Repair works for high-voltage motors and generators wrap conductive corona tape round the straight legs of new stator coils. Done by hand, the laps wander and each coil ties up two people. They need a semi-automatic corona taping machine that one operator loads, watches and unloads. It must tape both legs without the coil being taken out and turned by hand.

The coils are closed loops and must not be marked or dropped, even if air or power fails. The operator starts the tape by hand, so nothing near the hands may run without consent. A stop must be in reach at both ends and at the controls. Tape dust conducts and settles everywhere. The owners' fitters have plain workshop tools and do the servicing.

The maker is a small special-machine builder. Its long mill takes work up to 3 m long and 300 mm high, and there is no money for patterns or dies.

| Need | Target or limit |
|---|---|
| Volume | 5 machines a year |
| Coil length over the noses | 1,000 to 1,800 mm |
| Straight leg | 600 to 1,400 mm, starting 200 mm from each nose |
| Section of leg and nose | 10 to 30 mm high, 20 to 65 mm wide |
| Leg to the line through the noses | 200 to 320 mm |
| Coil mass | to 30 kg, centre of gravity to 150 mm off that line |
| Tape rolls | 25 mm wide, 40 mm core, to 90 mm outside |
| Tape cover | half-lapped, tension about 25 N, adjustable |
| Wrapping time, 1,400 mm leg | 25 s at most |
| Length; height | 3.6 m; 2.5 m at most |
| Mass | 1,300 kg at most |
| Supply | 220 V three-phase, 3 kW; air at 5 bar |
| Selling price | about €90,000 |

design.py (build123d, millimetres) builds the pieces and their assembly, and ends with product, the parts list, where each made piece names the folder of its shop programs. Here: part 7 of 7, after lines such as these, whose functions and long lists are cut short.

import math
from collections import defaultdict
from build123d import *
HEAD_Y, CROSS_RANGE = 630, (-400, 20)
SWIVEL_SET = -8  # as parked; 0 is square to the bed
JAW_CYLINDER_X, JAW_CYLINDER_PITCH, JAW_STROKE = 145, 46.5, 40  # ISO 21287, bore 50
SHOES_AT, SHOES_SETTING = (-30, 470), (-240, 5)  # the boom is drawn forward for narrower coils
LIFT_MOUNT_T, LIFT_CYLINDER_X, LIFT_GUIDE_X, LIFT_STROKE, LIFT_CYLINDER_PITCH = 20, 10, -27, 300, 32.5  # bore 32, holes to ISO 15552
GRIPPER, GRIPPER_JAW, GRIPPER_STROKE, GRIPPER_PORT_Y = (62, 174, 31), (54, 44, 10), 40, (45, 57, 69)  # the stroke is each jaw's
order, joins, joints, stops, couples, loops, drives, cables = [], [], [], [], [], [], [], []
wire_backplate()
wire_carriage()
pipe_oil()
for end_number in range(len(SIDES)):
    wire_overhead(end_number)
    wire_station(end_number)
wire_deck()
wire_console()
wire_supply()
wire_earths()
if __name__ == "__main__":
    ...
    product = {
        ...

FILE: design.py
        # Supply rails
        #   220 V, three-phase, 8 A (3 kVA), 1.5 mm2: plug, conduit, isolator 25 A at the inlet, breaker 16 A, filter, two contactors in series, terminals,
        #     three breakers 6 A, each for two or three drives
        #   24 V, 6.5 A, its 0 V earthed: power supply, on a 4 A breaker behind the filter, and a fuse for each branch; PLC, screen, two safety relays,
        #     contactor coils, three brakes, seven valves, sensors, fan and oil pump take 4.7 A
        #   Air, 5 bar: hose, service unit with dump valve on the shelf, manifold, a valve on each station and two on each trolley
        #   Oil: pump, bed chain, distributor under the saddle, the carriage's four blocks and its rack; all other guides, the column and the ring's gears have nipples
        # Motors, each with a drive (2.8 A, 8.5 A peak), a 7 mm motor lead (4 x 0.75 mm2 and a brake pair, which the drive switches) and a 5 mm encoder lead
        #   drive 1 and 7: spindles, 200 W, braked, through the deck and, on the right, the station's chain
        #   drive 2 and 6: traverses, 100 W, up the posts and through the beam's chains
        #   drive 3: feed, 400 W, and drive 4: cross slide, 200 W, through the bed chain; drive 5: ring, 400 W, braked, through bed and cross chain
        #   All leads in chains are chain cable that may roll on five diameters; dividers part them, and the end brackets hold them
        # PLC inputs, 4 mm leads: left limit and home on the deck, ring index and tape sensor (both chains), two jaw sensors (hose ducts), pressure switch;
        #   right limit and the jaw cylinders' reed switches by way of the junction boxes; six reed switches by way of the trolleys' valves and their 6 mm leads;
        #   selectors and buttons by way of the 24 V terminals; both safety relays
        # PLC outputs: six valves with two coils each, and the oil pump; the drives hang on its bus; the fan runs from the 24 V terminals
        # Earth: from the plug by way of the isolator's earth terminal to the mains terminals, and from there to lugs on the deck, the backplate,
        #   the isolator's panel and, through the bed chain, the saddle; each motor lead has its earth core; console, pedal and button boxes carry 24 V only
        # Stop circuit: three stop buttons (console and both boxes), two channels in series, to the safety relay, which takes the drives' torque and the 24 V
        #   of brakes and valves, drops both contactors and dumps the air; the valves centre, and pilot check valves keep jaws, supports and grippers where they are
        # The ring has no guard. All drives and valves work only while the pedal is held in its middle position: the pedal's two channels work a safety relay
        #   of their own, fed through the first one, which takes the valves' 24 V at once, lets the drives brake for 0.3 s and then takes their torque
        "cables": cables,
        "order": order,
        "show": [
            {"move": {"left jaw cylinder": JAW_STROKE, "right jaw cylinder": JAW_STROKE, "swivel lock": 60}, "seconds": 0.5},
            {"move": {"head swivel": -SWIVEL_SET, "carriage": -200, "left traverse": -70, "right traverse": 70}, "seconds": 0.7},
            {"move": {"swivel lock": 0, "cross slide": SHOES_AT[1] - HEAD_Y, "left support": LIFT_STROKE, "right support": LIFT_STROKE}, "seconds": 1},
            {"move": {"left grip": GRIPPER_STROKE, "right grip": GRIPPER_STROKE}, "seconds": 0.5},
            {"move": {"carriage": -50, "ring": 2160}, "seconds": 2, "steady": True},  # 25 a turn: the two tapes lap by half
            {"move": {"left grip": 0, "right grip": 0}, "seconds": 0.5},
            {"move": {"left support": 0, "right support": 0, "cross slide": CROSS_RANGE[1]}, "seconds": 1},
            {"move": {"left spindle": 180, "right spindle": -180, "carriage": -750}, "seconds": 2},
        ],
        "spec": {
            "grams": 1050000,
            "volts": 220,
            "watts": 3000,
        },
    }
